**Hand-over after the visit to the growers' co-operative**

They spray rice and orchards on slopes where a tractor can't go, and want a battery-powered multirotor spraying drone. They would take most of the first year's build; we plan 150 a year.

What they need:
- It carries 50 L of spray, 50 kg in all.
- It flies 9 minutes per sortie: out full, tank emptied, and back. It sprays at least 8 L/min.
- If one motor stops with the tank full, it must still come down under control.
- Take-off mass is at most 130 kg, the limit of their operating permit.
- Span over everything is at most 3.8 m ready to fly, because the landing pads between the trees are 4 m wide.
- For the road it goes into a trailer 1.9 m wide inside. One person gets it ready in 10 minutes without tools.
- It runs on 14-cell lithium packs (51.8 V nominal), which their field chargers take. Packs are changed by hand without tools, and none weighs over 12 kg.
- It works outdoors in rain, dust and its own spray mist, and is hosed down every evening. Everything that touches the liquid must stand crop chemicals.

Cost: they compare us with imports, so we must build it for about US$8,000 without batteries.

Our side: we are a small drone assembler with a general metal and plastics workshop. We can't lay up carbon laminate, and at 150 a year no expensive tool pays for itself.

# The design

**Lifting 50 litres, with one motor dead**

1. *Mass.* My budget is 58 kg with packs and an empty tank, so 108 kg at take-off. The pieces in metals that we can work add up to more: about 68 kg with leads and hoses, an estimate until one is weighed. I therefore size everything at 118 kg, or 1,158 N, and ask for 1.8 times that in thrust.

2. *Eight rotors, not six.* Six larger rotors fit the span and hover on no more power. But when one stops, its opposite must be throttled too. Four then carry 1,158 / 4 = 289 N each. With eight, the other seven share the load, and the hardest one needs about 205 N.

3. *Propellers of 860 mm on a 2,500 mm circle.* Neighbouring shafts stand 955 mm apart, which leaves 95 mm between tips. The span is 3.36 m.

4. *Direct drive.* Gearboxes would add eight wet, dusty things to maintain.
   - Hover takes 145^1.5 / (0.7 × √(2 × 1.225 × 0.581)) = 2.1 kW at each shaft. At 85% efficiency that is 19.6 kW in all; at 115 kg, before leads, it is the nominal 19 kW.
   - Torque in hover is about 7.1 N·m, against 8 rated.
   - Each controller draws 120 A at most: 120 × 51.8 × 0.85 = 5.3 kW, which gives 269 N at about 13.3 N·m, against 16 peak. Total thrust is 8 × 269 / 1,158 = 1.86 times the weight.
   - Fresh packs give 58.8 V, and so up to 269 × (58.8 / 51.8)^(2/3) = 293 N at about 14.5 N·m. The parts must bear that.
   - Two sealed 6001 bearings carry the shaft. The lower one takes 293 N of lift and 67 N of preload, far below its 2,360 N static rating.

**Reaching eight motors past two batteries**

5. *Two packs, one on each side.* A sortie takes (1.5 × 19.6 + 6.25 × 13.8 + 1.25 × 8.6) / 60 = 2.1 kWh. Two packs of 28 Ah hold 2.9 kWh and weigh 10 kg each; a single pack would weigh 20 kg. Each slides sideways onto a plug and is held by two index plungers.

6. *Four forked arms, not eight straight ones.* Straight arms would leave the centre at 22.5° and cross the packs' space. Arms on the diagonals pass between the packs and the nose or tail, and fork 625 mm out into branches at 42°.

7. *Two plates, 50 mm apart, with the arms between them.* Full thrust gives 2 × 293 N × (1,156 − 222 mm) = 547 N·m at an arm's screws, so 10.3 kN in each 3 mm plate. I don't trust that to friction under the M5 screws, so two 6 mm spring pins per flange share it.

8. *Aluminium arms.* Bought carbon tubes would be lighter, but the mass limit has room and the cost aim has not.
   - The branch is a 40 × 1.5 mm tube. Where its bored end leaves the plug, 293 N × 535 mm over 1,481 mm³ gives 106 MPa, against 240 yield.
   - The root arm is a hollow casting. Its slim outer end sees 2 × 293 N × 635 mm over 3,200 mm³ = 116 MPa. With a yield near 165 MPa that is the tightest section, so it gets a load test.

**A fold whose pin carries no load in flight**

9. *Hinge and union nut.* Thrust puts 293 N × 668 mm = 196 N·m on each fold. Left to the hinge's 14 mm tongue, that would be a couple of 14.0 kN. So an M48 × 2 sleeve draws the branch's head against the fork's end face, and the 8 mm pin has 0.2 mm of play in the fork. Six turns by hand free the sleeve. A second cross pin would need no turning, but would rattle as it wore. A rubber pad holds the folded branch.

10. *Folding order.* Of the two branches on each of the body's four sides, one folds 100° and lies along the body; the other folds 80°, outside it. The blades swing back.

**Liquid that must drain, and not eat its tank**

11. *Tank on rails.* Hung from plastic bosses, the full tank would pull on its own wall. Instead a 45° ledge rests on a rail frame clamped to the landing legs, and four straps stop it lifting. The funnel drains to a central sump.

12. *Spray.* Each side has a 5 L/min pump, a flow meter and four yokes with two nozzles each, under the rotors. Sixteen tips at 0.6 L/min give 9.6 L/min. A separate boom would be one more thing to fold.

**Nearly 400 amperes in the wet**

13. *Supply.* A heavy copper board between the plates joins both packs to eight pairs of single-pole plugs. Hover takes about 190 A from each pack, through plugs rated 350 A. The leads run inside the arms, in a braided sleeve past each fold, with slack coiled in the tube. The hoses run outside, where a leak shows. Grommets, foam, varnished boards and potted controllers are there to keep water out.

**How 150 a year are made**

- Plates, cradles, pump brackets, hub caps: laser-cut sheet, bent where needed; no tools to buy.
- Root arms and forks: investment cast A356, then machined. The arm's hollow narrows outward so that its core draws.
- Hinge sockets, sleeves, motor bases, bells, shafts, leg sockets: turned, some also milled.
- Propeller hubs: milled.
- Motor mounts: sawn from one extruded section, then bored.
- Tubes, rails and side beams: stock lengths, cut, then bored, milled or drilled as needed; the skid loops are bent.
- Tank: rotomoulded HDPE, with turned necks spin-welded on; its caps and port plate are turned too.
- Seals, gaskets and mount covers: cut from sheet.
- Circuit boards: etched FR4, soldered.
- Canopy: vacuum-formed ASA with 4° draft.
- Nozzle yokes, rail tees, lenses and skid sleeves: small moulds.
- Bought: motor sets, controllers, blades, bearings, packs, pumps, nozzles, flight electronics, fittings, fasteners; also road straps, which are not in the model yet.

**Putting it together**

1. Weld the rail frame; fit out the tank, lower it in, strap it and add the pumps.
2. Clamp the skid loops to the rails.
3. Build arms and beams onto the bottom plate, lower this onto the legs, and close it with the top plate.
4. Lower the distribution board through the hatch. It comes out the same way for service.
5. Pin the hinge sockets, run the sleeves home, and add the finished branches.
6. Push in the hoses; fit avionics, cradles and canopy.
7. Check each motor's direction on a bench supply, then fit the propellers and last the packs.

**Check against the brief**

- 150 a year: not shown. Casting dies, moulds and the mounts' extrusion die are not costed; their share in each drone has to be worked out, since no expensive tool pays for itself.
- 50 L: to be tested by filling the first tank on a scale.
- 9 minutes: to be tested; the sum uses 2.1 of 2.9 kWh.
- 8 L/min: met by the ratings of pumps and tips, 9.6 at 3 bar.
- One motor out: to be tested. The hardest rotor needs about 205 N and works above its rated torque, so the drone must land at once.
- 130 kg: to be tested on a scale; estimate 118 kg, over my own budget.
- 3.8 m span: met, 3.36 m.
- 1.9 m trailer: met, about 1.70 m over the folded nozzles.
- Ready in 10 minutes: missed so far, though no tools are needed. Without packs it still weighs 68 − 20 = 48 kg, too much for one person to lift out of the trailer. Before release it needs a ramp and a wheeled carriage that jacks the skids up and sets them down again, and the model has neither. The ramp's slope, the jack and a brake that holds the load on the ramp have to be worked out; then the time is to be tested, unloading included.
- Packs: met for 14 cells, 10 kg each against 12, and changing by hand without tools. Whether the growers' chargers fit the packs' plug must be asked.
- Rain, dust, spray mist, hosing, chemicals: to be tested, and hosed folded too, as an open fold bares the leads' way into its arm. Hoses, pump diaphragms and valves, and the seals in push-in sockets, flow meters and nozzle tips still need named materials that stand the growers' chemicals.
- US$8,000: not costed. Stock aluminium, the rotomoulded tank and the formed canopy serve it, but a priced parts list, with labour and tools, must come before release.

Weak spots: the supply current caps thrust, not the motor. The fold pad holds a branch only on gentle slopes, so webbing straps must hold the branches on the road; where they hook on is still to be drawn. The filler's rim lies 51 mm below the canopy's edge, so a hose goes in at a slant. The arms' strength rests on hand sums for one full load; their fatigue over many sorties has yet to be calculated. Before any drone flies, the root arm's load test must therefore take in its fork, locked folds and branches, leave no lasting bend at 293 N, and reach 1.5 × 293 = 440 N at each motor without a break; a part that fails must be thickened, which adds mass.

design.py (build123d, millimetres) builds the pieces and their assembly, and ends with product, the parts list, where each made piece names the folder of its shop programs. Its other words: bodies: what moves as one, the first standing still; joins: how the copies of a body hold; joints: a tree, each at 0 in the pose drawn; stops: copies that meet at the end of a range; couples: gears, screws, belts and cables; cables: drawn only; order: each copy with the way it comes from, and how far; show: about six seconds of the product at work; bends: pressed aside as the other moves; carries: the load of its use; yearly: how many are made in a year; spec: the ratings, loads, sizes and flows of such a product; drives: what moves each axis; tools: tool points with their payload; balances: it walks, flies, swims or balances; tolerances: datums, sizes and fits that matter, by piece. Part 1 of 4:

FILE: design.py
"""Eight-rotor crop spraying drone, 50 L. The nose points to -y; the skids stand on z = 0."""
import math
from functools import cache
from typing import NamedTuple

from build123d import *


UP = (Align.CENTER, Align.CENTER, Align.MIN)
DOWN = (Align.CENTER, Align.CENTER, Align.MAX)
PX, NX, PY, NY, PZ, NZ = (1, 0, 0), (-1, 0, 0), (0, 1, 0), (0, -1, 0), (0, 0, 1), (0, 0, -1)
BOTH = (-1, 1)
PITCH = {3: 0.5, 4: 0.7, 5: 0.8, 6: 1}  # ISO 261 coarse threads
CLEAR = {3: 3.4, 4: 4.5, 5: 5.5, 6: 6.6}  # ISO 273 clearance holes
CLINCH_NUTS = {4: (5.4, 7.9), 5: (6.4, 8.7)}  # shank, body
EDGE = 0.5  # lead-in chamfers
EDGE_BREAK = 0.3  # on the body plates' rims and windows; smaller cut pieces are tumbled


class Bore(NamedTuple):
    """A drilled hole: its mouth, its way in, diameter and depth. With a pitch it is tapped so deep, and drilled on by run_out pitches."""
    at: tuple
    along: tuple
    d: float
    depth: float
    pitch: float = 0
    run_out: float = 3


def tapped(at, along, d, depth):
    return Bore(at, along, d, depth, PITCH[d])


def tapped_through(at, along, d, wall):
    return Bore(at, along, d, wall + 2 * PITCH[d] + 0.1, PITCH[d], 1)


def sin(degrees):
    return math.sin(math.radians(degrees))


def cos(degrees):
    return math.cos(math.radians(degrees))


def tan(degrees):
    return math.tan(math.radians(degrees))


def ring_of(r, count, start=0):
    return [(r * cos(start + 360 * k / count), r * sin(start + 360 * k / count)) for k in range(count)]


def corners(x, y):
    return [(i * x, j * y) for i in BOTH for j in BOTH]


# Skeleton
ARM_Z = 676  # height of every arm's axis
ROOT_ANGLES = (-135, -45, 45, 135)
FORK_R = 625
FORK_ANGLE = 42  # each branch, off its root arm
BRANCH = 714  # fork to motor: a motor circle of 2500
YOKE_TURN = FORK_ANGLE - 22.5  # a yoke stands square to the motor circle's radius
BLADE_POSE = (60, 30, -60, -120, -120, 90, -60, 90)  # each propeller, off its branch

# Body
BAY = 50  # between the plates
PLATE_T = 3
FLOOR_Z, DECK_Z = ARM_Z - BAY / 2 - PLATE_T, ARM_Z + BAY / 2 + PLATE_T  # the plates' outer faces
BODY_X, BODY_Y = 154, 283  # half the waist, half the length
PLATE_NOSE = [(131, BODY_Y), (192, 243)]
PLATE_WAIST = [(180, 120), (BODY_X, 94)]
FLOOR_EAR, DECK_EAR = [(262, 186), (262, 166)], [(234, 196), (234, 166)]
PLATE_R = 8
HATCH = (180, 180, 20)  # the distribution board lifts out through it: width, length, corner
DECK_WINDOW, DECK_WINDOW_Y = (130, 44, 12), 226  # lightening
BEAM_W, BEAM_T, BEAM_L = 25, 3, 174  # channel 50 x 25 x 3
BEAM_TONGUE = (216, 34, 3)  # its web runs on to the root arms, and shuts the bay: length, height, corner
BEAM_SCREWS = [(BODY_X - 14, y) for y in (-55, 55)]
POST_AT = corners(84, 266)  # spacers between the plates
CANOPY_POST_AT, CANOPY_POST_H = corners(84, 212), 30
LEAD_HOLE_D, PACK_LEAD_X, PACK_LEAD_Y, LEAD_Y = 20, 109, 16, 122  # where leads pass the bottom plate
GROMMET_FLANGE = (25, 2)  # diameter, thickness
KEY_HOLE_D = 12  # the leg sockets' screws come out through the top plate
METER_AT, METER_SCREWS = (66, -40), [(-12, 0), (12, 0)]
ANTENNA_AT = [(-250, -177), (250, -177)]

# Canopy
CANOPY_PLAN = [(135, 292, 60), (216, 240, 34), (216, 170, 34), (152, 112, 30)]  # a quarter: x, y, corner radius
CANOPY_T, CANOPY_DRAFT, CANOPY_R = 2, 4, 14
ROOF_X, ROOF_SLOPE, ROOF_R = 114, 10, 160  # the roof falls away to each side
SKIRT_Z, CANOPY_Z = 642, DECK_Z + CANOPY_POST_H + CANOPY_T
CROWN = (176, 320, 60)  # width, length, corner
CROWN_H, CROWN_SLOPE, CROWN_R = 28, 42, 14
SEAL_T, SEAL_W, SEAL_SQUEEZE = 4, 26, 1.2
SIDE_CUT_Z, SIDE_CUT_OFF = DECK_Z + SEAL_T - SEAL_SQUEEZE, 31  # the skirt is cut away from arm to arm
NOSE_SEAL_W = 17  # foam between bottom plate and skirt, at nose and tail
CAMERA_Z, CAMERA = 682, (98, 36, 16)
HEADLAMP_X, HEADLAMP_D = 33, 20
CAMERA_SCREW_X, CAMERA_LEAD_D = 20, 10

ROOT_IN = 170  # radius of its inner end
ROOT_ROWS = [(0, 60, BAY, 6), (110, 60, BAY, 6), (150, 59, 49.6, 7), (200, 55, 48, 11), (260, 49, 45.6, 17), (320, 45, 44.2, 20.5), (355, 44, 44, 21)]  # x, width, height, corner
ROOT_T = 2.5
ROOT_FLANGE = (105, 88, 7)  # length, width, thickness
ROOT_SCREWS = [(x, j * 37.5) for x in (14, 52, 90) for j in BOTH]
SPRING_PIN_D, SPRING_PIN_L, SPRING_PIN_WALL, SPRING_PIN_CHAMFER, SPRING_PIN_SLOT = 6, 12, 1.2, 1.3, 0.72  # ISO 8752
ROOT_PINS = [(71, y) for _, y in ROOT_SCREWS[:2]]  # they take the arm's bending off the screws' friction
SPIGOT_D, SPIGOT_L, SPIGOT_BORE = 42, 60, 32
GLUE = 0.2  # play in a bonded seat

# Fork and fold
FORK_D, STEM_L = 48, 100
BEAD_D, BEAD_W, BEAD_X = 52, 5, (-96, -81)
FORK_ROOM, FORK_PAD_D = 36, 22
STEM_SCREW_X, STEM_TEE_X, STEM_TEE_Z = -66, -30, -30
STEM_TEE_BOSS, STEM_TEE_KEY = (12, 16), (10.4, 2)  # a groove in the boss keeps the hose tee from turning: width, depth
PIN_S = 56  # fork's centre to the hinge pin, along the branch
HARDENED_DOWEL_PIN_D, HARDENED_DOWEL_PIN_L, HARDENED_DOWEL_PIN_C = 8, 30, 1.6  # ISO 8734
PIN_D, PIN_L, PIN_OFF, KNUCKLE = HARDENED_DOWEL_PIN_D, HARDENED_DOWEL_PIN_L, 12, 10  # the butt faces lie a knuckle's radius behind the pin
PIN_PRESS, PIN_PLAY = 0.01, 0.2  # in the socket's knuckles, and in the fork's eye: a locked fold leaves the pin unloaded
TONGUE, SLOT_W, SLOT_X = 14, 14.1, 11.4
EYE_R, EYE_OFF, EYE_NECK = 9, (-0.7, 0.6), 6  # the eye is a cam, which presses the pad harder as the branch folds
FOLD_PAD, FOLD_PAD_AT = (12, 8), (8.1, 11.5)  # diameter, length; the middle of its face
FOLD_PAD_SEAT, FOLD_PAD_ROOM_D = 1, 14  # only its foot is seated; the rest has room to bulge
STOP_L, STOP_R = 12.5, 6  # folded, this flat of the socket lies on the fork's butt face
WAY_D, WAY_OFF, WAY_MOUTH = 20, -7.5, 1  # the leads' way through the fold, and its chamfers
PIN_FLAT_D, PIN_FLAT_Z = 10, 15.5
FOLD = 100  # the branch then lies along the body; 13 degrees more would bring its motor against the canopy
LOCK_PITCH, LOCK_ENGAGED = 2, 12  # the sleeve is a union nut, M48 x 2, on the fork; its lip draws the socket's head onto the butt face
LOCK_D, LOCK_LIP, LOCK_PLAY, LOCK_FREE = 52, 10, 0.1, 38  # off its thread after six turns, it slides back so far to free the fold
LOCK_GROOVE, LOCK_GROOVES = (2, 0.8), (2, 47)
LOCK_RELIEF, LOCK_UNDERCUT = 4, 0.2
RELIEF_X, RELIEF_D = (-26, -23), 45.2  # behind the fork's thread
HEAD_D, HEAD_X, LEDGE_EDGE = 45.8, 22, 0.4  # the socket's head passes the sleeve's thread
JOINT_D, BARREL_X = 42, 68
LOCK_X = -KNUCKLE - LOCK_ENGAGED
LOCK_L = HEAD_X + LOCK_LIP - LOCK_X
DRAG_RING, DRAG_GROOVE_X = (38.5, 2), (25, 27.7)  # a greased O-ring under the lip keeps the sleeve from shaking loose: bore, cord
PLUG_L, SOCKET_BORE, SOCKET_FLOOR = 55, 28, 19
TUBE_D, TUBE_T = 40, 1.5
TUBE_SEAT = (37.4, PLUG_L + 2)  # bored for the plug: diameter, depth
TUBE_S, TUBE_PAST = PIN_S + BARREL_X, 16
TUBE_L, TUBE_SCREW_X, TUBE_HOLE_D = BRANCH + TUBE_PAST - TUBE_S, 30, 4.2
TIE_W, TIE_T, TIE_HEAD, TIE_DROP = 4.8, 1.3, (5.6, 8, 7.9), 30
TIE_S = (PIN_S + LOCK_X + LOCK_L + LOCK_FREE + TIE_HEAD[2] / 2, BRANCH - 88)  # the head of the inner one stops the lock sleeve

# Motor mount: x outward from the motor's axis, z up from the tube's
BOX_X, BOX_W, BOX_Z, BOX_T, BOX_TOP = (-74, 38), 54, (28, 62), 2.5, 7
RING_D, RING_X, WEB_W, RING_PLAY = 46, -46, 28, 0.05
RING_RIB = (52, 10)  # a rib along each side seats the screw that clocks the mount on its tube: across both, height
BOX_SEAM_Z, BOX_SEAM = 35, (0.6, 1.2)  # depth, width
LUG_W, LUG_Z, SLIT = 26, -37, 4
BAND_X, BAND_SLOT = (-20, 20), 2
CLAMP_X, CLAMP_Z = (-33, -13, 6), -29
PORT_Y, PORT_Z, PORT_R = 23, 43, 4  # the covers' screws
NOTCH_X, NOTCH_W, NOTCH_Z, NOTCH_R = 21, 23, (13, 36), 3.5
YOKE_X, YOKE_SCREW_X = 14, 21
ESC, ESC_X = (80, 36, 23), -70  # its cooling face lies on the box's roof, and a gap pad joins it to the floor
ESC_SCREWS = [(x, j * 13) for x in (-66, -56) for j in BOTH]
GAP_PAD = (70, 30, 2)  # before it is squeezed
COVER_T = 3
LENS_D, LENS_L, LENS_T, LENS_R = 40, 24, 2, 10
LENS_TAB = (16, 30, 12)  # width, drop, length
LAMP_D, LAMP_T, LAMP_SCREW_Y, LAMP_BOSS_D, LAMP_LEAD_D = 34, 1.6, 11, 5.6, 10

# Motor: z up from the mount's top
CAN_D, CAN_Z, IRON_T = 100, (6, 41), 1.5
MOTOR_SCREWS, PHASE_AT = ring_of(25, 4, 45), (23.5, 0)
PHASE_LEAD_D, PHASE_Y = 4.3, (-5.5, 0, 5.5)  # 6 mm2 in thin-wall silicone, side by side
PHASE_LEAN_Z, PHASE_GAP = 7, 2  # above their grommet they lean inward, then bend flat onto the stack and are laced to the coils, this far under the bell
PHASE_SLOT, PHASE_FLANGE = (19, 8), 1  # for their grommet
PILOT_D, PILOT_H = 34, 2
FOOT_T, WELL_D, WELL_Z, LEDGE_D = 5, 60, 4, 70
AIR_ANGLES, AIR_R, AIR_W, AIR_H = [j * angle for j in BOTH for angle in (67, 90, 113)], (30, 42), 8, 9  # slots beside the mount let air in and water out
STATOR_D, STATOR_BORE, STATOR_Z, SLOTS, POLES, MAGNET_T = 92, 66, (6.5, 36.5), 36, 40, 2
COIL_R, COIL_END = (36, 44), 4
SLOT_MOUTH = 2.8  # each slot opens to the air gap, so that the magnets' flux passes through the coils
TROUGH_W, TROUGH_Z = 12, 1.5  # the coils' lower ends lie in a trough round the stator's ledge: width, floor
BEARING, BEARING_Z = (12, 28, 8), (-PILOT_H, 26)  # 6001
BEARING_INNER_D, BEARING_LAND_D = 17.1, 24
PRELOAD = (23.2, 27.8, 2)  # the upper bearing slides in its seat, on a wave spring: bore, diameter, fitted height
TOWER_Z = BEARING_Z[1] + BEARING[2]
SPACER_D, SPACER_BORE, SPACER_L = 16, 12.2, BEARING_Z[1] - BEARING_Z[0] - BEARING[2]
BELL_Z, BELL_WEB, BELL_ROOM_D, BELL_BOSS_D, BELL_CHAMFER = (37, 52), (43, 47), 93, 39, 3
VENTS, VENT_D = ring_of(25, 12, 15) + ring_of(40, 12), 9  # the inner ones also pass the motor's screws; the outer ones lie over the coils and fling the air out
SHAFT_D, SHAFT_PRESS, SHAFT_HEAD, SHAFT_SHORT = 16, 0.04, (20, 3), 0.3

# Propeller
PROP_D, PIVOT_X, PIVOT_D = 860, 35, 8
HUB_T, HUB_BLOCK, HUB_CORNER, HUB_END_R, CAP_T = 13, (32, 34, 12), 4, 13, 4
PIVOT_PILOT, PIVOT_PLAY = 4, 0.1  # the blade screw's shoulder stands in the hub and in the cap
HUB_SCREWS = corners(11, 11)
ROOT_R, SHANK_L, BLADE_T, THRUST_T = 13, 26, 9.7, 1.6
WAVE_H = HUB_BLOCK[2] - THRUST_T - BLADE_T  # the wave washer's fitted height
BLADE_ROWS = [(22, 24, 8), (45, 36, 8), (75, 58, 7), (115, 72, 6.4), (170, 70, 5.4), (240, 59, 4.2), (310, 46, 3.2), (365, 33, 2.4), (PROP_D / 2 - PIVOT_X, 16, 1.6)]  # from the pivot: station, chord, thickness
BLADE_PITCH, BLADE_SWING = 280, 110  # 34 x 11 inch

# Yoke and nozzles: x outward, z up from the flange's top
NOZZLE_Y, EYE_Z, EYE_D = 180, (-144, -132), 19
YOKE_DEPTH, YOKE_T, YOKE_FLANGE = 18, 3, (58, 24, 4)
YOKE_FILLET, YOKE_CORNER = YOKE_T / 2, 1.9  # radii at the pockets' floors and in their corners; the outside has one wall more than the floor
GUSSET_Y, GUSSET_T, GUSSET_L, GUSSET_H = 8.4, 2.6, 16, 12
YOKE_OUTLINE = [(10, -3), (10, -90), (18, -98), (174, -133), (174, -143), (134, -138), (128, -142), (106, -138), (102, -133), (0, -114)]  # one half
STEM_POCKET, STEM_RIBS, STEM_RIB_T, STEM_RIB_SLANT = (14, -4.5, -88), 4, 1.8, 40  # width, top, bottom; slanted ribs take the twist
YOKE_POCKETS = [[(0, -90), (6.5, -90), (16.5, -100.7), (52, -108.7), (52, -120.6), (0, -111)],
                [(54.5, -109.3), (102, -120), (102, -130), (54.5, -121.1)], [(104.5, -120.5), (130, -126.2), (130, -137), (127.3, -138.8), (107.6, -135.2), (104.5, -131.4)], [(132.5, -126.8), (171, -135.4), (171, -139.7), (132.5, -134.8)]]
TEE_SCREW_Z, TEE_LUG, TEE_BOSS_D = -89, 11, 6
NOZZLE_THREAD, NOZZLE_CAP_THREAD = (12, 1), (18, 1.5)
EYE_BORE, NOZZLE_NUT = (12.6, 12.3), (16, 5)  # the nut lets the valve be turned before it clamps: flats, height
VALVE_Z, NOZZLE_NECK_Z, NOZZLE_END_Z, TIP_FLANGE = -25, -41, -52, 4
CAP_D, CAP_H, CAP_WING, CAP_FLOOR, CAP_THREAD_L = 25, 22, 32, 2.5, 11
HOSE_D = (12, 8, 6)  # supply, branch, nozzle
COUPLING_L, COUPLING_UP = 34, 34  # in the hose above each yoke: its length, and its middle from the bend below it

# Landing gear: each loop is flat; u runs along the skid, v up its slope
TRACK, LEG_D, LEG_T = 800, 22, 3
LOOP_LEAN, LEG_SPLAY, LOOP_U, LOOP_R = 23, 27, 580, 80
SLEEVE_D, SLEEVE_L, SLEEVE_U, SLEEVE_TAPER, SLEEVE_GRIP = 34, 160, 295, 14, 0.6
SKID_Z = SLEEVE_D / 2
TOP_V = (FLOOR_Z - SKID_Z) / cos(LOOP_LEAN)
LEG_TOP = (TRACK / 2 - TOP_V * sin(LOOP_LEAN), LOOP_U - TOP_V * tan(LEG_SPLAY))
LEG_WAY = (cos(LEG_SPLAY) * sin(LOOP_LEAN), sin(LEG_SPLAY), -cos(LEG_SPLAY) * cos(LOOP_LEAN))  # down a leg at +x, +y
LEG_TILT, LEG_HEADING = math.degrees(math.acos(-LEG_WAY[2])), math.degrees(math.atan2(LEG_WAY[1], LEG_WAY[0]))
FOOT_D, FOOT_SOLID, FOOT_L, FOOT_PLAY = 34, 26, 60, 0.1  # the leg socket
FOOT_SCREWS, FOOT_PIN = [(3, -9), (3, 9)], 44
RAIL_Z, RAIL_D, RAIL_T, CROSS_D, CROSS_T = 368, 20, 2, 16, 1.5
RAIL_V = (RAIL_Z - SKID_Z) / cos(LOOP_LEAN)
RAIL_X, RAIL_U = TRACK / 2 - RAIL_V * sin(LOOP_LEAN), LOOP_U - RAIL_V * tan(LEG_SPLAY)
RAIL_SHORT, TEE_T, TEE_LEG, TEE_RAIL, TEE_GAP, TEE_PAD = 20, 3, 28, 58, 0.5, (10, 14.5)
TEE_LEG_SCREW, TEE_RAIL_SCREW = 16.5, 42  # two screws pass beside the leg, which is not drilled, and one through the rail

# Tank
TANK_T, WAIST, WAIST_R = 4, (238, 241), 70
LEDGE_Z, LEDGE = RAIL_Z + RAIL_D / 2 * math.sqrt(2) - (RAIL_X - WAIST[0]), 10  # a slope of 45 degrees lies on the rails
FUNNEL_Z, TANK_Z = (182, 344), 524
FUNNEL_RUN = FUNNEL_Z[1] - FUNNEL_Z[0]
TANK_ROWS = [(156, 33, 35, 31), (FUNNEL_Z[0], WAIST[0] - FUNNEL_RUN, WAIST[1] - FUNNEL_RUN, 55), (FUNNEL_Z[1], *WAIST, WAIST_R), (LEDGE_Z, *WAIST, WAIST_R),
             *((z, WAIST[0] + LEDGE, WAIST[1] + LEDGE, WAIST_R + 4) for z in (LEDGE_Z + LEDGE, 394)), (484, 232, 218, 64), (512, 218, 202, 60), (TANK_Z, 198, 182, 48)]  # z, half width, half length, corner
TANK_CREASES, TANK_BLEND = (10, -8, 12, 40, 40, 20, 20), 8  # radii from the waist up; a negative one is hollow
NECK_W, NECK_BACK = 136, -150
NECK_ROWS = [(372, -238, 20), (524, -342, 26), (558, -342, 44), (568, -332, 50)]  # z, front, corner
FILLER_Y, FILLER_THREAD, FILLER_Z, FILLER_BORE = -272, (100, 3), 591, 84
SUMP_D, SUMP_Z, OUTLET_THREAD, OUTLET_Z, OUTLET_BORE = 84, 151, (56, 3), 132, 42
FITTING_FLANGE, FITTING_SPIGOT, FITTING_RELIEF = (4, 2.5), 3, (0.66, 1.5)  # width and thickness; wall; depth and length in pitches
FILLER_FITTING, OUTLET_FITTING = (FILLER_THREAD, FILLER_BORE, FILLER_Z - NECK_ROWS[-1][0]), (OUTLET_THREAD, OUTLET_BORE, SUMP_Z - OUTLET_Z)
RECESS_X, RECESS_W, RECESS_Z, RECESS_R = 150, 238, 462, 10
FLUTE_X, FLUTE_R, FLUTE_ENDS = 116, 20, ((264, 414), (211, 540))
SWAGE_X, SWAGE_R, SWAGE_ENDS = 50, 20, ((-110, 538), (140, 538))  # they stiffen the top
GROOVE_R, GROOVE_ENDS = 26, ((-186, 265), (-121, 196))
TANK_GROOVES = [*((*((i * FLUTE_X, j * y, z) for y, z in FLUTE_ENDS), FLUTE_R) for i in BOTH for j in BOTH), (*((0, y, z) for y, z in GROOVE_ENDS), GROOVE_R),
                *((*((i * SWAGE_X, y, z) for y, z in SWAGE_ENDS), SWAGE_R) for i in BOTH)]
INSERT_D, INSERT_L, INSERT_HEAD = 11, 12, (16, 1)  # blind, and welded all round into the wall
STRAP_X, STRAP_DROP, STRAP_W, STRAP_T = 126, 16, 14, 1.2
CROSS_Y = WAIST[1] + INSERT_HEAD[1] + STRAP_T + CROSS_D / 2
SENSOR_X, SPARE_Z, PUMP_Z = 39, 314, 292
SENSOR_Z = 215  # the level sensor lies low on the funnel's back, where it reports an empty tank
GASKET_T, GASKET_SQUEEZE = 2, 0.4
STRAINER_T, STRAINER_RIM, STRAINER_PLAY = 1, 2, 0.3  # its rim lies sunk in the neck, inside the gasket's seat
LID_D, LID_T, LID_DEPTH, LID_FLUTES, LID_FLUTE_D, LID_FLUTE_DEEP = 114, 6, 20, 12, 16, 2.5
VENT_THREAD = (12, 1.5)
DRAIN_D, DRAIN_T, DRAIN_DEPTH, DRAIN_BORE = 66, 5, 22, 46  # a ring nut, so that the hoses stay still
PORT_FLANGE, PORT_PLAY, DRAIN_PORT_X = (52, 4), 0.4, 12  # the plate under it: diameter, thickness
G_QUARTER = (13.16, 1.337)  # G1/4 ports
PUMP, PUMP_MOTOR_D, PUMP_SCREWS = (124, 76, 52), 48, [(x, j * 20) for x in (-4, 36) for j in BOTH]
BRACKET_T, BRACKET_R, BRACKET_H, BRACKET_L, BRACKET_WEB, BRACKET_W = 1.5, 1.5, 14, 80, 76, 120
BRACKET_X, BRACKET_SCREWS = 6, corners(18, 52)

# Batteries
PACK_X, PACK_STEP_X, PACK_W, PACK_BACK_W, PACK_Z = (162, 260), 203, 226, 180, (469, 688)
PACK_TOP_W, PACK_TOP_H, PACK_R = 170, 40, 5
PACK_SEAM_Z, PACK_SEAM = 679, (0.8, 1.5)  # its lid: depth, width
PACK_RIB_Y, PACK_RIB_W = 77, 10  # two ribs on its back stop it in the cradle, and keep it from tipping
PACK_GRIP, PACK_GRIP_AT = (24, 84, 20), (226, 526)  # a pocket low in each side, to pull it by: width, height, depth
PACK_PLUG_Z, PACK_PLUG_Y = 606, 33  # the pack slides onto a plug that is screwed to its cradle
LATCH_AT, LATCH_THREAD, LATCH_PIN, LATCH_TRAVEL, LATCH_PLAY = (174, 590), (10, 1), 6, 7, 0.5  # an index plunger in each cheek
CRADLE_T, CRADLE_R, CRADLE_PLAY, CRADLE_SHELF_X = 3, 4, 0.5, PACK_X[1]
CRADLE_CHEEK_X, CRADLE_FLARE, CRADLE_FLARE_L = 187, 30, 11  # the cheeks flare from there, to lead the pack in
CRADLE_SCREWS, CRADLE_WINDOWS = corners(60, 14), [(PACK_PLUG_Z, 52, 26), (526, 120, 70)]
PLUG_SCREWS = [(j * PACK_PLUG_Y, PACK_PLUG_Z) for j in BOTH]

# Electronics
BOARD_AF, BOARD_T, BOARD_POSTS, BOARD_POST_H = 170, 3.2, corners(22, 46), 11
MOTOR_PLUG_R, MOTOR_PLUG_Y, MOTOR_PLUG = 58, (-18.5, -7.5, 7.5, 18.5), (38, 10)  # one pole each, slim enough to pass the folds: length, diameter
PIN_PITCH, PIN_HOLE = 2.8, 1.8
MOTOR_PLUG_PINS = [((i + 2) * PIN_PITCH, j * PIN_PITCH / 2) for i in (-1, 0, 1) for j in BOTH]
TERMINAL_AT, TERMINAL, TERMINAL_LUG, BOOT_T = (36, PACK_LEAD_Y), (22, 22, 11), (28, 15), 1.5
TERMINAL_PINS = [((i - 2.5) * PIN_PITCH, (j - 2.5) * PIN_PITCH) for i in range(6) for j in range(6)]
AUX_AT, AUX_PLUG = [(20, -72), (-20, -72), (0, -60)], (10.2, 5.2, 14)  # right pump, left pump, power module
AUX_PINS, AUX_HOLE = [(j * 2.5, 0) for j in BOTH], 1.8  # XT30
TRAY, TRAY_T, TRAY_POSTS, TRAY_POST_H = (150, 220, 12), 3, corners(66, 100), 8
TRAY_SLOT, TRAY_SLOT_Y = (96, 22), 0
HUB_BOARD, HUB_BOARD_T, HUB_BOARD_Y, HUB_BOARD_POSTS = (126, 64), 1.6, 62, corners(58, 27)
CONTROLLER, CONTROLLER_AT, PAD_T = (76, 52, 20), (0, -66), 3
GNSS_D, GNSS_H, GNSS_AT = 62, 16, (0, 235)  # on the tail, away from the heavy currents
MAST_D, MAST_H, MAST_THREAD, MAST_STUD = 16, 36, (12, 1), 10
MODULE, MODULE_EAR, MODULE_AT = (62, 40, 16), 37, {"Power module": (-48, -160), "Radio receiver": (48, -160)}

# Drilled and tapped holes, in each piece's own coordinates
STEM_TAPS = [tapped_through((FORK_R - ROOT_IN + STEM_SCREW_X, j * SPIGOT_D / 2, 0), (0, -j, 0), 5, (SPIGOT_D - SPIGOT_BORE) / 2) for j in BOTH]
ROOT_HOLES = [tapped_through((x, y, j * BAY / 2), (0, 0, -j), 5, ROOT_FLANGE[2]) for x, y in ROOT_SCREWS for j in BOTH] + STEM_TAPS
ROOT_PIN_HOLES = [Bore((x, y, j * BAY / 2), (0, 0, -j), SPRING_PIN_D, ROOT_FLANGE[2] + 3) for x, y in ROOT_PINS for j in BOTH]
STUBS = [Rot(0, 0, j * FORK_ANGLE) * Pos(PIN_S, 0, 0) * Rot(90 - 90 * j, 0, 0) for j in BOTH]  # each folds toward its +y
FORK_HOLES = [Bore((STEM_SCREW_X, j * FORK_D / 2, 0), (0, -j, 0), CLEAR[5], 5) for j in BOTH] + [tapped((STEM_TEE_X, 0, STEM_TEE_Z), PZ, 4, 10)]
PLUG_D = TUBE_SEAT[0] - GLUE
SOCKET_HOLES = [tapped_through((BARREL_X + TUBE_SCREW_X, 0, j * PLUG_D / 2), (0, 0, -j), 4, (PLUG_D - SOCKET_BORE) / 2) for j in BOTH]
TUBE_HOLES = [Bore((TUBE_SCREW_X, 0, j * TUBE_D / 2), (0, 0, -j), TUBE_HOLE_D, 4) for j in BOTH] + [Bore((BRANCH + CLAMP_X[0] - TUBE_S, TUBE_D / 2, 0), NY, TUBE_HOLE_D, 4)]
CLOCK_TAP = tapped_through((CLAMP_X[0], RING_RIB[0] / 2, 0), NY, 4, (RING_RIB[0] - TUBE_D) / 2)
YOKE_TAPS = [tapped((YOKE_X + i * YOKE_SCREW_X * cos(YOKE_TURN), j * YOKE_SCREW_X * sin(YOKE_TURN), LUG_Z), PZ, 4, 9.5) for i in BOTH for j in BOTH]
COVER_TAPS = [tapped((x, j * PORT_Y, PORT_Z), way, 3, 7) for x, way in zip(BOX_X, (PX, NX)) for j in BOTH]
CLAMP_HOLES = [hole for x in CLAMP_X for hole in (Bore((x, -LUG_W / 2, CLAMP_Z), PY, CLEAR[4], LUG_W / 2), tapped_through((x, LUG_W / 2, CLAMP_Z), NY, 4, (LUG_W - SLIT) / 2))]
MOUNT_HOLES = [*YOKE_TAPS, *COVER_TAPS, *CLAMP_HOLES, CLOCK_TAP]
FLANGE_NUTS = [Bore((x - BODY_X, y, j * BAY / 2), (0, 0, -j), CLINCH_NUTS[4][0], BEAM_T + 1) for x, y in BEAM_SCREWS for j in BOTH]
WEB_NUTS = [Bore((0, y, z), NX, CLINCH_NUTS[5][0], BEAM_T + 1) for y, z in CRADLE_SCREWS]
BEAM_HOLES = FLANGE_NUTS + WEB_NUTS
LEG_AT = [Pos(j * LOOP_U, 0) * Rot(0, 0, j * LEG_SPLAY) for j in BOTH]  # y runs up the leg
LEG_HOLES = [Bore((0, -LEG_D / 2, 0), PY, 3, LEG_T + 1)]  # drain
RAIL_HOLES = [Bore((j * (RAIL_U - TEE_RAIL_SCREW), 0, RAIL_D / 2), NZ, CLEAR[4], RAIL_D + 1) for j in BOTH]
TEE_SCREWS = [(x, 0) for x in (TEE_LEG_SCREW, -TEE_LEG_SCREW, -TEE_RAIL_SCREW)]
CRADLE_HALF = PACK_BACK_W / 2 + CRADLE_PLAY  # to the cheek's inner face
LATCH_TAPS = [Bore((LATCH_AT[0] - BODY_X, j * (CRADLE_HALF + CRADLE_T), LATCH_AT[1]), (0, -j, 0), LATCH_THREAD[0], CRADLE_T + 2.1 * LATCH_THREAD[1], LATCH_THREAD[1], 1) for j in BOTH]

# Where the larger pieces lie
HALVES = [Rot(0, 0, 0), Rot(0, 0, 180)]  # the right side, and the left
ROOTS = [Rot(0, 0, angle) * Pos(ROOT_IN, 0, ARM_Z) for angle in ROOT_ANGLES]
FORKS = [root * Pos(FORK_R - ROOT_IN, 0, 0) for root in ROOTS]
SIDES = BOTH * len(FORKS)
BRANCHES = [fork * Rot(0, 0, j * FORK_ANGLE) for fork in FORKS for j in BOTH]
HINGES = [fork * stub for fork in FORKS for stub in STUBS]
MOUNTS = [branch * Pos(BRANCH, 0, 0) for branch in BRANCHES]
MOTORS = [mount * Pos(0, 0, BOX_Z[1]) for mount in MOUNTS]
ROTORS = [motor * Rot(0, 0, angle) for motor, angle in zip(MOTORS, BLADE_POSE)]
HUBS = [rotor * Pos(0, 0, BELL_Z[1]) for rotor in ROTORS]
PIVOTS = [hub * half * Pos(PIVOT_X, 0, HUB_T) for hub in HUBS for half in HALVES]
LAMPS = [mount * Pos(BOX_X[1] + COVER_T, 0, 0) * Plane.YZ.location for mount in MOUNTS]
YOKES = [mount * Pos(YOKE_X, 0, LUG_Z) * Rot(0, 0, -j * YOKE_TURN) for mount, j in zip(MOUNTS, SIDES)]
NOZZLES = [yoke * half * Pos(0, NOZZLE_Y, EYE_Z[0]) for yoke in YOKES for half in HALVES]
LOOPS = [half * Plane((TRACK / 2, 0, SKID_Z), PY, (cos(LOOP_LEAN), 0, sin(LOOP_LEAN))).location for half in HALVES]
TEES = [loop * Rot(0, turn, 0) * Pos(RAIL_U, RAIL_V) for loop in LOOPS for turn in (0, 180)]
FEET = [half * Pos(LEG_TOP[0], j * LEG_TOP[1], FLOOR_Z) * Rot(0, 0, j * LEG_HEADING) for half in HALVES for j in BOTH]
FOOT_AXIS = Rot(0, 180 - LEG_TILT, 0)  # z runs down the leg
FOOT_TOP, FOOT_CROSS = FOOT_AXIS.inverse(), Pos(0, 0, FOOT_PIN) * Rot(0, 90, 0)  # in the leg socket
PUMP_SEATS = [half * Plane((WAIST[0] - FUNNEL_Z[1] + PUMP_Z, 0, PUMP_Z), (-1, 0, -1), (1, 0, -1)).location for half in HALVES]
PUMPS = [seat * Pos(0, 0, INSERT_HEAD[1] + BRACKET_H) for seat in PUMP_SEATS]
STRAP_SEATS = [half * Plane((j * STRAP_X, WAIST[1], RAIL_Z - STRAP_DROP), PZ, PY).location for half in HALVES for j in BOTH]
SENSOR_SEATS = [half * Plane((0, WAIST[1] - FUNNEL_Z[1] + z, z), PX, (0, 1, -1)).location for half, z in zip(HALVES, (SENSOR_Z, SPARE_Z))]  # the one in front is spare
SPARE_SEATS = [HALVES[1] * Plane((j * SENSOR_X, WAIST[1], RAIL_Z - STRAP_DROP), PZ, PY).location for j in BOTH]  # under the front rail, for a radar's bracket
INSERTS = [*STRAP_SEATS, *(seat * Pos(BRACKET_X + x, y) for seat in PUMP_SEATS for x, y in BRACKET_SCREWS), *(seat * Pos(j * SENSOR_X, 0) for seat in SENSOR_SEATS for j in BOTH), *SPARE_SEATS]
NOSE = Plane((0, -CANOPY_PLAN[0][1] + (CAMERA_Z - SKIRT_Z) * tan(CANOPY_DRAFT), CAMERA_Z), PX, (0, -cos(CANOPY_DRAFT), sin(CANOPY_DRAFT))).location


def spot(place, *at):
    """A point of a placed piece, in the frame that holds it."""
    return tuple((place * Pos(*at)).position)


def heading(place, way=PZ):
    return tuple((Vector(spot(place, *way)) - place.position).normalized())


def bore_at(place, d, depth, pitch=0):
    """A hole that runs down a place's z."""
    return Bore(spot(place), heading(place, NZ), d, depth, pitch)


LEG_HOLES += [bore_at(LOOPS[0].inverse() * foot * FOOT_AXIS * FOOT_CROSS * Pos(0, 0, LEG_D / 2), CLEAR[5], LEG_D + 1) for foot in FEET[:2]]
FOOT_TAP_DEPTH = 11
FOOT_HOLES = [bore_at(FOOT_TOP * Pos(x, y), 6, FOOT_TAP_DEPTH, PITCH[6]) for x, y in FOOT_SCREWS]
FOOT_CROSS_HOLES = [bore_at(FOOT_CROSS * Pos(0, 0, FOOT_D / 2), CLEAR[5], 8), tapped_through(spot(FOOT_CROSS, 0, 0, -FOOT_D / 2), heading(FOOT_CROSS), 5, (FOOT_D - LEG_D) / 2 + EDGE)]
TANK_OPENINGS = [Bore((0, FILLER_Y, NECK_ROWS[-1][0]), NZ, FILLER_BORE + 2 * FITTING_SPIGOT, TANK_T + 1), Bore((0, 0, SUMP_Z), PZ, OUTLET_BORE + 2 * FITTING_SPIGOT, TANK_T + 1)]
TANK_HOLES = [bore_at(seat, INSERT_D, TANK_T + 2) for seat in INSERTS]
CANOPY_HOLES = [Bore((x, y, CANOPY_Z), NZ, CLEAR[4], 4) for x, y in CANOPY_POST_AT] + [bore_at(NOSE * Pos(x, 0), d, 4) for x, d in ((-CAMERA_SCREW_X, CLEAR[3]), (0, CAMERA_LEAD_D), (CAMERA_SCREW_X, CLEAR[3]))]
CANOPY_HOLES += [Bore((*GNSS_AT, CANOPY_Z), NZ, MAST_THREAD[0] + 0.5, 4)]
ROOT_BOLTS = [spot(root, x, y)[:2] for root in ROOTS for x, y in ROOT_SCREWS]
ROOT_PINS_AT = [spot(root, x, y)[:2] for root in ROOTS for x, y in ROOT_PINS]
PLATE_PIN_HOLES = [Bore((x, y, PLATE_T), NZ, SPRING_PIN_D, PLATE_T + 3) for x, y in ROOT_PINS_AT]
PACK_LEAD_AT, SMALL_LEAD_AT = corners(PACK_LEAD_X, PACK_LEAD_Y), [(0, -LEAD_Y), (0, LEAD_Y)]
BEAM_BOLTS = [spot(half, x, y)[:2] for half in HALVES for x, y in BEAM_SCREWS]
FOOT_BOLTS = [spot(foot, x, y)[:2] for foot in FEET for x, y in FOOT_SCREWS]
METER_BOLTS = [spot(half * Pos(*METER_AT), x, y)[:2] for half in HALVES for x, y in METER_SCREWS]
MODULE_BOLTS = [(x + j * MODULE_EAR, y) for x, y in MODULE_AT.values() for j in BOTH]
HUB_BOARD_BOLTS = [(x, y + HUB_BOARD_Y) for x, y in HUB_BOARD_POSTS]
DECK_TAPS = [tapped_through((x, y, PLATE_T), NZ, 3, PLATE_T) for x, y in MODULE_BOLTS + TRAY_POSTS]
CAP_PIVOTS = [Bore((j * PIVOT_X, 0, CAP_T), NZ, PIVOT_D + PIVOT_PLAY, CAP_T + 1) for j in BOTH]
TRAY_TAPS = [tapped_through((x, y, TRAY_T), NZ, 3, TRAY_T) for x, y in HUB_BOARD_BOLTS]


def outline(points, plane=Plane.XY):
    """A face within corners (x, y) or (x, y, radius)."""
    clockwise = sum(p[0] * q[1] - p[1] * q[0] for p, q in zip(points, [*points[1:], points[0]])) < 0
    with BuildSketch(plane) as face:
        with BuildLine():
            Polyline([p[:2] for p in points[::-1 if clockwise else 1]], close=True)
        make_face()
        for x, y, r in (p for p in points if len(p) > 2 and p[2]):
            fillet(face.vertices().sort_by_distance((x, y, 0))[0], r)
    return face.sketch


def rounded(w, h, r, plane):
    with BuildSketch(plane) as face:
        RectangleRounded(w, h, r)
    return face.sketch


def mirrored(half):
    """The corners of an outline that is alike on both sides of x = 0."""
    return [*half, *((-p[0], *p[1:]) for p in half[::-1] if p[0])]


def fourfold(quarter):
    """The corners of an outline that is alike in all four quarters."""
    return mirrored([*quarter, *((p[0], -p[1], *p[2:]) for p in quarter[::-1])])


def drill(holes):
    """Cuts the holes in the part that is being built."""
    for hole in holes:
        with Locations(Plane(hole.at, z_dir=hole.along)):
            Cylinder(hole.d / 2, hole.depth, align=UP, mode=Mode.SUBTRACT)
            if hole.pitch:
                Cylinder((hole.d - hole.pitch) / 2, hole.depth + hole.run_out * hole.pitch, align=UP, mode=Mode.SUBTRACT)


def along_x(x, y=0, z=0):
    return Locations(Plane.YZ.offset(x).location * Pos(y, z))


# Body

def plate_outline(ear):
    return fourfold([(x, y, PLATE_R) for x, y in PLATE_NOSE + ear + PLATE_WAIST])


def deck_outline():
    with BuildSketch() as deck:
        add(outline(plate_outline(DECK_EAR)))
        RectangleRounded(*HATCH, mode=Mode.SUBTRACT)
        with Locations((0, -DECK_WINDOW_Y), (0, DECK_WINDOW_Y)):
            RectangleRounded(*DECK_WINDOW, mode=Mode.SUBTRACT)
    return deck.sketch


@cache
def make_bottom_plate(edge=EDGE_BREAK):
    with BuildPart() as plate:
        extrude(outline(plate_outline(FLOOR_EAR)), PLATE_T, dir=PZ)
        if edge:
            chamfer(plate.edges().filter_by(Plane.XY), edge)
        for d, spots in ((CLEAR[5], ROOT_BOLTS), (CLEAR[4], BEAM_BOLTS + POST_AT + BOARD_POSTS), (CLEAR[6], FOOT_BOLTS + ANTENNA_AT), (CLEAR[3], METER_BOLTS), (LEAD_HOLE_D, PACK_LEAD_AT + SMALL_LEAD_AT)):
            with Locations(spots):
                Hole(d / 2)
        drill(PLATE_PIN_HOLES)
    return plate.part


@cache
def make_top_plate(edge=EDGE_BREAK):
    with BuildPart() as plate:
        extrude(deck_outline(), PLATE_T, dir=PZ)
        if edge:
            chamfer(plate.edges().filter_by(Plane.XY), edge)
        for d, spots in ((CLEAR[5], ROOT_BOLTS), (CLEAR[4], BEAM_BOLTS + POST_AT + CANOPY_POST_AT), (KEY_HOLE_D, FOOT_BOLTS)):
            with Locations(spots):
                Hole(d / 2)
        drill(DECK_TAPS + PLATE_PIN_HOLES)
    return plate.part


@cache
def make_side_beam():
    length, high, r = BEAM_TONGUE
    with BuildPart() as beam:
        extrude(outline(fourfold([(BEAM_L / 2, BAY / 2), (BEAM_L / 2, high / 2, r), (length / 2, high / 2)]), Plane.YZ), BEAM_W, dir=NX)
        with Locations((-BEAM_W / 2 - BEAM_T, 0, 0)):
            Box(BEAM_W, length, BAY - 2 * BEAM_T, mode=Mode.SUBTRACT)
        drill(BEAM_HOLES)
    return beam.part


@cache
def canopy_form(wall=0, below=0):
    """The canopy's solid form, or the room inside its wall, which may run on below the skirt."""
    with BuildPart() as form:
        with BuildSketch(Plane.XY.offset(SKIRT_Z - below)):
            add(outline(fourfold(CANOPY_PLAN)))
            if grow := below * tan(CANOPY_DRAFT) - wall / cos(CANOPY_DRAFT):
                offset(amount=grow)
        extrude(amount=CANOPY_Z + 2 - SKIRT_Z + below, dir=PZ, taper=CANOPY_DRAFT)
        ridge, top, far = ROOF_X - wall * tan(ROOF_SLOPE / 2), CANOPY_Z - wall, 2 * ROOF_X
        roof = mirrored([(ridge, top, ROOF_R - wall), (ridge + far, top - far * tan(ROOF_SLOPE)), (ridge + far, top + far)])
        extrude(outline(roof, Plane.XZ), 2 * BODY_Y, both=True, mode=Mode.SUBTRACT)
        walls = [face for face in form.faces() if abs(face.normal_at().Z) < 0.5]
        fillet([edge for face in walls for edge in face.edges() if edge.bounding_box().min.Z > DECK_Z], CANOPY_R - wall)
        less = wall * tan(45 - CROWN_SLOPE / 2)
        loft([rounded(CROWN[0] - 2 * e, CROWN[1] - 2 * e, CROWN[2] - e, Plane.XY.offset(CANOPY_Z - wall + h)) for h, e in ((0, less), (CROWN_H, less + CROWN_H * tan(CROWN_SLOPE)))], ruled=True)
        shoulder = form.faces().filter_by(Plane.XY).sort_by(Axis.Z)[-2]
        fillet(shoulder.inner_wires()[0].edges(), CROWN_R + wall)
        fillet(form.faces().sort_by(Axis.Z)[-1].edges(), CROWN_R - wall)
    return form.part


SIDE_CUT = [(100, 100 + SIDE_CUT_OFF * math.sqrt(2)), (260, 260 + SIDE_CUT_OFF * math.sqrt(2))]


@cache
def make_canopy():
    with BuildPart() as canopy:
        add(canopy_form())
        add(canopy_form(CANOPY_T, 10), mode=Mode.SUBTRACT)
        extrude(outline(fourfold(SIDE_CUT), Plane.XY.offset(SIDE_CUT_Z)), CANOPY_Z - SKIRT_Z, dir=NZ, mode=Mode.SUBTRACT)
        drill(CANOPY_HOLES)
    return canopy.part


SEAL_OUTSIDE, SEAL_INSIDE = [(216, 170), (152, 110)], [(152 - SEAL_W, 121), (198, 189)]  # under the canopy's edge
SEAL_OUTLINE, SEAL_HOLE_D = [(x, j * y, 3) for j in BOTH for x, y in (SEAL_INSIDE + SEAL_OUTSIDE)[::j]], 9


@cache
def make_canopy_seal():
    with BuildPart() as seal:
        extrude(outline(SEAL_OUTLINE), SEAL_T, dir=PZ)
        with Locations(BEAM_SCREWS):
            Hole(SEAL_HOLE_D / 2)
    return seal.part


@cache
def make_nose_seal():
    """It lies on the bottom plate from arm to arm, and the skirt presses its edge."""
    skirt, arm = CANOPY_T + (ARM_Z - BAY / 2 + SEAL_T / 2 - SKIRT_Z) * tan(CANOPY_DRAFT) - SEAL_SQUEEZE, ROOT_ROWS[0][1] / 2 * math.sqrt(2)
    plan = outline(fourfold(CANOPY_PLAN))
    with BuildPart() as seal:
        with BuildSketch():
            offset(plan, -skirt)
            offset(plan, -skirt - NOSE_SEAL_W, mode=Mode.SUBTRACT)
            add(outline(mirrored([(0, arm), (2 * BODY_X, 2 * BODY_X + arm)])), mode=Mode.INTERSECT)
        extrude(amount=SEAL_T)
    return seal.part


@cache
def make_avionics_tray():
    with BuildPart() as tray:
        with BuildSketch():
            RectangleRounded(*TRAY)
            with Locations((0, TRAY_SLOT_Y)):
                SlotOverall(*TRAY_SLOT, mode=Mode.SUBTRACT)
        extrude(amount=TRAY_T)
        with Locations(TRAY_POSTS):
            Hole(CLEAR[3] / 2)
        drill(TRAY_TAPS)
    return tray.part


@cache
def make_damping_pad():
    with BuildPart() as pad:
        extrude(rounded(*CONTROLLER[:2], 4, Plane.XY), PAD_T)
    return pad.part


CRADLE_Z = (PACK_Z[0] + 10, ARM_Z + BAY / 2)  # the cheeks
SHELF_HALF = CRADLE_HALF - CRADLE_R - 3

def cradle_cheek():
    """The corners of one cheek, from the back's inner face round to its outer face."""
    t, r, bend = CRADLE_T, CRADLE_R, CRADLE_CHEEK_X - BODY_X
    x, y = bend + CRADLE_FLARE_L * cos(CRADLE_FLARE), CRADLE_HALF + CRADLE_FLARE_L * sin(CRADLE_FLARE)
    return [(t, CRADLE_HALF, r), (bend, CRADLE_HALF, r + t), (x, y), (x - t * sin(CRADLE_FLARE), y + t * cos(CRADLE_FLARE)), (bend - t * tan(CRADLE_FLARE / 2), CRADLE_HALF + t, r), (0, CRADLE_HALF + t, r + t)]


@cache
def make_battery_cradle():
    """The back lies on the side beam at x = 0."""
    t, r, shelf = CRADLE_T, CRADLE_R, CRADLE_SHELF_X - BODY_X
    with BuildPart() as cradle:
        channel = [*cradle_cheek(), *((p[0], -p[1], *p[2:]) for p in cradle_cheek()[::-1])]
        extrude(outline(channel, Plane.XY.offset(CRADLE_Z[0])), CRADLE_Z[1] - CRADLE_Z[0], dir=PZ)
        angle = [(0, CRADLE_Z[0]), (0, PACK_Z[0] - t, r + t), (shelf, PACK_Z[0] - t), (shelf, PACK_Z[0]), (t, PACK_Z[0], r), (t, CRADLE_Z[0])]
        extrude(outline(angle, Plane.XZ), SHELF_HALF, both=True)
        with BuildSketch(Plane.YZ):
            for z, w, h in CRADLE_WINDOWS:
                with Locations((0, z)):
                    RectangleRounded(w, h, PLATE_R)
            with Locations([(y, ARM_Z + z) for y, z in CRADLE_SCREWS]):
                Circle(CLEAR[5] / 2)
            with Locations(PLUG_SCREWS):
                Circle(CLEAR[4] / 2)
        extrude(amount=t, mode=Mode.SUBTRACT)
        drill(LATCH_TAPS)
    return cradle.part


@cache
def make_distribution_board():
    with BuildPart() as board:
        with BuildSketch():
            RegularPolygon(BOARD_AF / 2, 8, major_radius=False, rotation=22.5)
        extrude(amount=BOARD_T)
        with Locations(BOARD_POSTS):
            Hole(4.3 / 2)
        for places, pins, d in ((TERMINALS, TERMINAL_PINS, PIN_HOLE), (MOTOR_PLUGS, MOTOR_PLUG_PINS, PIN_HOLE), ([Pos(at) for at in AUX_AT], AUX_PINS, AUX_HOLE)):
            with Locations([spot(place, *pin)[:2] for place in places for pin in pins]):
                Hole(d / 2)
    return board.part


@cache
def make_hub_board():
    with BuildPart() as board:
        Box(*HUB_BOARD, HUB_BOARD_T, align=UP)
        with Locations(HUB_BOARD_POSTS):
            Hole(3.2 / 2)
    return board.part


# Arms

@cache
def root_room():
    """The hollow of a root arm: it narrows outward, so that its core draws."""
    with BuildPart() as room:
        rows = [(x, w - 2 * ROOT_T, h - 2 * ROOT_T, r - ROOT_T) for x, w, h, r in ROOT_ROWS]
        rows[-1] = (rows[-1][0] - 4, *rows[-1][1:])
        loft([rounded(w, h, r, Plane.YZ.offset(x)) for x, w, h, r in rows], ruled=True)
        with along_x(rows[-1][0]):
            Cylinder(SPIGOT_BORE / 2, SPIGOT_L + 4, align=UP)
    return room.part


@cache
def root_casting(stock=0):
    """The stock lies on the spigot and on both flanges."""
    length, width, thick = ROOT_FLANGE
    with BuildPart() as arm:
        loft([rounded(w, h, r, Plane.YZ.offset(x)) for x, w, h, r in ROOT_ROWS], ruled=True)
        with along_x(ROOT_ROWS[-1][0]):
            Cylinder(SPIGOT_D / 2 + stock, SPIGOT_L, align=UP)
        chamfer(arm.faces().sort_by(Axis.X)[-1].edges(), 1)
        for z in (-BAY / 2 - stock, BAY / 2 - thick):
            extrude(outline([(0, -width / 2), (length, -width / 2, 6), (length, width / 2, 6), (0, width / 2)], Plane.XY.offset(z)), thick + stock, dir=PZ)
        add(root_room(), mode=Mode.SUBTRACT)
    return arm.part


@cache
def make_root_arm():
    with BuildPart() as arm:
        add(root_casting())
        drill(ROOT_HOLES + ROOT_PIN_HOLES)
    return arm.part


STUB_THREAD = [(RELIEF_D / 2, -KNUCKLE), (FORK_D / 2, -KNUCKLE - (FORK_D - RELIEF_D) / 2)]  # its lead-in


def tongue_outline():
    """The fork's eye, with a flank that lies flat on the pad when the branch is folded."""
    x, y = EYE_OFF[0], PIN_OFF + EYE_OFF[1]
    flank = Vector(x + EYE_R * cos(FOLD), y + EYE_R * sin(FOLD))
    neck = flank + Vector(-sin(FOLD), cos(FOLD)) * EYE_NECK
    with BuildSketch() as tongue:
        with Locations((x, y)):
            Circle(EYE_R)
        add(outline([(x, y - EYE_R), (flank.X, flank.Y), (neck.X, neck.Y), (0.6 - KNUCKLE, y + EYE_R), (-2 * KNUCKLE, y + EYE_R), (-2 * KNUCKLE, y - EYE_R)]))
    return tongue.sketch


@cache
def fork_stub(stock=0):
    """One branch of the fork: thread for the lock sleeve, butt face and tongue."""
    r, (back, front), end = FORK_D / 2, RELIEF_X, 2 * KNUCKLE
    turned = [(back, RELIEF_D / 2), (front, RELIEF_D / 2), (front, r), *(point[::-1] for point in STUB_THREAD[::-1]), (end, RELIEF_D / 2)]
    with BuildPart() as waste:
        with Locations((stock - KNUCKLE, 0, 0)):
            Box(FORK_D, 2 * FORK_D, 2 * FORK_D, align=(Align.MIN, Align.CENTER, Align.CENTER))
        extrude(tongue_outline(), TONGUE / 2 + stock, both=True, mode=Mode.SUBTRACT)
    with BuildPart() as stub:
        revolve(outline([(2 - PIN_S, 0), (2 - PIN_S, r), (back, r), *([(back + stock, r + stock), (end, r + stock)] if stock else turned), (end, 0)], Plane.XY.rotated((180, 0, 0))), Axis.X)
        add(waste.part, mode=Mode.SUBTRACT)
    return stub.part


STEM_SOCKET = [((SPIGOT_D + GLUE) / 2 + EDGE, -STEM_L), ((SPIGOT_D + GLUE) / 2, 1 - STEM_L), ((SPIGOT_D + GLUE) / 2, SPIGOT_L - STEM_L + 1)]


@cache
def fork_room(stock=0):
    """The stem's socket, and the room in which the leads part."""
    with BuildPart() as stem:
        socket = [(-STEM_L, 0), *((x, r - stock) for r, x in STEM_SOCKET), (STEM_SOCKET[-1][1], FORK_ROOM / 2), (FORK_ROOM / 2 + 1, FORK_ROOM / 2, 16), (FORK_ROOM / 2 + 1, 0)]
        revolve(outline(socket), Axis.X)
    return stem.part


@cache
def fork_casting(stock=0):
    with BuildPart() as fork:
        beads = [p for x in BEAD_X for p in ((x, FORK_D / 2), (x + 1, BEAD_D / 2), (x + BEAD_W - 1, BEAD_D / 2), (x + BEAD_W, FORK_D / 2))]
        revolve(outline([(-STEM_L, 0), (-STEM_L, FORK_D / 2), *beads, (-2, FORK_D / 2), (-2, 0)], Plane.XY.rotated((180, 0, 0))), Axis.X)
        Sphere(FORK_D / 2 + 1)
        with Locations(STUBS):
            add(fork_stub(stock))
        Cylinder(FORK_PAD_D / 2, BEAD_D / 2, align=UP)
        extrude(rounded(*STEM_TEE_BOSS, 2, Plane((STEM_TEE_X, 0, 0))), STEM_TEE_Z - STEM_TEE_KEY[1])
        with Locations((STEM_TEE_X, 0, STEM_TEE_Z)):
            Box(STEM_TEE_BOSS[0], *STEM_TEE_KEY, align=DOWN, mode=Mode.SUBTRACT)
        add(fork_room(stock), mode=Mode.SUBTRACT)
    return fork.part


def lead_way(place, length):
    """Cuts the leads' way with its chamfer, from the mouth at that place along its z."""
    with Locations(place):
        Cylinder(WAY_D / 2, length, align=UP, mode=Mode.SUBTRACT)
        Cone(WAY_D / 2 + WAY_MOUTH, WAY_D / 2, WAY_MOUTH, align=UP, mode=Mode.SUBTRACT)


@cache
def make_fork():
    with BuildPart() as fork:
        add(fork_casting())
        with Locations([stub * Pos(0, PIN_OFF) for stub in STUBS]):
            Cylinder((PIN_D + PIN_PLAY) / 2, TONGUE, mode=Mode.SUBTRACT)
        for stub in STUBS:
            lead_way(stub * Pos(-KNUCKLE, WAY_OFF) * Rot(0, -90, 0), PIN_S - KNUCKLE)
        drill(FORK_HOLES)
    return fork.part


SOCKET_END, WAY_L = BARREL_X + PLUG_L, KNUCKLE + SOCKET_FLOOR + EDGE
SOCKET_PLUG = [(PLUG_D / 2 - EDGE, SOCKET_END), (PLUG_D / 2, SOCKET_END - EDGE), (PLUG_D / 2, BARREL_X), (JOINT_D / 2 - 1, BARREL_X), (JOINT_D / 2, BARREL_X - 1)]
SOCKET_HEAD = [(JOINT_D / 2, HEAD_X), (HEAD_D / 2, HEAD_X)]
STOP_TURN = Rot(0, 0, 90 - FOLD)  # about the pin: x runs along the stop's flat


@cache
def make_hinge_socket():
    """Its pin stands at x = 0, and the branch runs along +x."""
    r, (near, far) = HEAD_D / 2, DRAG_GROOVE_X
    groove = [(JOINT_D / 2, far), (DRAG_RING[0] / 2, far), (DRAG_RING[0] / 2, near), (JOINT_D / 2, near)]
    with BuildPart() as socket:
        section = [(0, SOCKET_FLOOR), (SOCKET_BORE / 2, SOCKET_FLOOR), (SOCKET_BORE / 2, SOCKET_END), *SOCKET_PLUG, *groove, *SOCKET_HEAD, (r, -KNUCKLE), (0, -KNUCKLE)]
        revolve(outline([point[::-1] for point in section]), Axis.X)
        lead_way(Pos(-KNUCKLE, WAY_OFF) * Rot(0, 90, 0), WAY_L)
        with Locations((-KNUCKLE, WAY_OFF, 0)):
            Box(KNUCKLE + SLOT_X, HEAD_D, SLOT_W, align=(Align.MIN, Align.MIN, Align.CENTER), mode=Mode.SUBTRACT)
        with BuildSketch(Plane.XY.shift_origin((0, PIN_OFF, 0))):  # the knuckles are round about the pin, and run out into the stop's flat
            Rectangle(r, r, align=(Align.MAX, Align.MIN))
            add(STOP_TURN * outline([(0, 0), (0, KNUCKLE), (STOP_L + STOP_R, KNUCKLE, STOP_R), (STOP_L + STOP_R, r), (-r / 2, r)]))
            Circle(KNUCKLE, mode=Mode.SUBTRACT)
        extrude(amount=r, both=True, mode=Mode.SUBTRACT)
        with along_x(*FOLD_PAD_AT):
            Cylinder(FOLD_PAD[0] / 2, FOLD_PAD[1], align=UP, mode=Mode.SUBTRACT)
            Cylinder(FOLD_PAD_ROOM_D / 2, FOLD_PAD[1] - FOLD_PAD_SEAT, align=UP, mode=Mode.SUBTRACT)
        with Locations((0, PIN_OFF, PIN_FLAT_Z)):
            Cylinder(PIN_FLAT_D / 2, r, align=UP, mode=Mode.SUBTRACT)
            Hole((PIN_D - PIN_PRESS) / 2)
        drill(SOCKET_HOLES)
    return socket.part


LOCK_FRONT = [(LOCK_D / 2 - EDGE, 0), (LOCK_D / 2, EDGE)]
LOCK_BACK = [(LOCK_D / 2 - 2, LOCK_L), (LOCK_D / 2, LOCK_L - 2)]
LOCK_R, LIP_R, LIP_Z, LOCK_THREAD = (HEAD_D + LOCK_PLAY) / 2, (JOINT_D + LOCK_PLAY) / 2, LOCK_L - LOCK_LIP, LOCK_ENGAGED + 1
LOCK_BORE = [(LOCK_R, LIP_Z), (LIP_R + LEDGE_EDGE, LIP_Z), (LIP_R, LIP_Z + LEDGE_EDGE)]


@cache
def make_lock_sleeve():
    """Its threaded mouth is at z = 0."""
    r, (wide, deep), relief = LOCK_D / 2, LOCK_GROOVE, FORK_D / 2 + LOCK_UNDERCUT
    grooves = [p for z in LOCK_GROOVES for p in ((r, z), (r - deep, z), (r - deep, z + wide), (r, z + wide))]
    nut = [(FORK_D / 2, 0), (FORK_D / 2, LOCK_THREAD), (relief, LOCK_THREAD), (relief, LOCK_THREAD + LOCK_RELIEF), (LOCK_R, LOCK_THREAD + LOCK_RELIEF)]
    with BuildPart() as sleeve:
        revolve(outline([*LOCK_FRONT, *grooves, *LOCK_BACK[::-1], (LIP_R, LOCK_L), *LOCK_BORE[::-1], *nut[::-1]], Plane.XZ))
    return sleeve.part


TUBE_MOUTH = [(TUBE_SEAT[0] / 2 + EDGE, 0), (TUBE_SEAT[0] / 2, EDGE), (TUBE_SEAT[0] / 2, TUBE_SEAT[1]), (TUBE_D / 2 - TUBE_T, TUBE_SEAT[1] + 1)]


@cache
def make_branch_tube():
    with BuildPart() as tube:
        with BuildSketch(Plane.YZ):
            Circle(TUBE_D / 2)
            Circle(TUBE_D / 2 - TUBE_T, mode=Mode.SUBTRACT)
        extrude(amount=TUBE_L)
        chamfer(tube.faces().sort_by(Axis.X)[-1].outer_wire().edges(), EDGE)
        revolve(outline([(0, 0), *(point[::-1] for point in TUBE_MOUTH), (TUBE_MOUTH[-1][1], 0)]), Axis.X, mode=Mode.SUBTRACT)
        drill(TUBE_HOLES)
    return tube.part


# Motor mount and lamp

@cache
def mount_section():
    """The extruded section: a box for the speed controller over a ring for the tube."""
    low, high = BOX_Z
    with BuildSketch() as section:
        with Locations((0, (low + high) / 2)):
            RectangleRounded(BOX_W, high - low, 3)
        with Locations([(j * BOX_W / 2, BOX_SEAM_Z) for j in BOTH]):
            Rectangle(2 * BOX_SEAM[0], BOX_SEAM[1], mode=Mode.SUBTRACT)
        Circle(RING_D / 2)
        RectangleRounded(*RING_RIB, 1)
        Rectangle(WEB_W, low + 1, align=(Align.CENTER, Align.MIN))
        with Locations((0, LUG_Z / 2)):
            RectangleRounded(LUG_W, -LUG_Z, 1)
    return section.sketch


@cache
def mount_tunnel():
    low, high = BOX_Z[0] + BOX_T, BOX_Z[1] - BOX_TOP
    with BuildSketch() as tunnel:
        with Locations((0, (low + high) / 2)):
            RectangleRounded(BOX_W - 2 * BOX_T, high - low, 1.5)
        with Locations((-PORT_Y, PORT_Z), (PORT_Y, PORT_Z)):
            Circle(PORT_R, mode=Mode.SUBTRACT)
    return tunnel.sketch


def phase_slot(z, more=0):
    with BuildSketch(Plane((*PHASE_AT, z))) as slot:
        SlotOverall(*(size + 2 * more for size in PHASE_SLOT), rotation=90)
    return slot.sketch
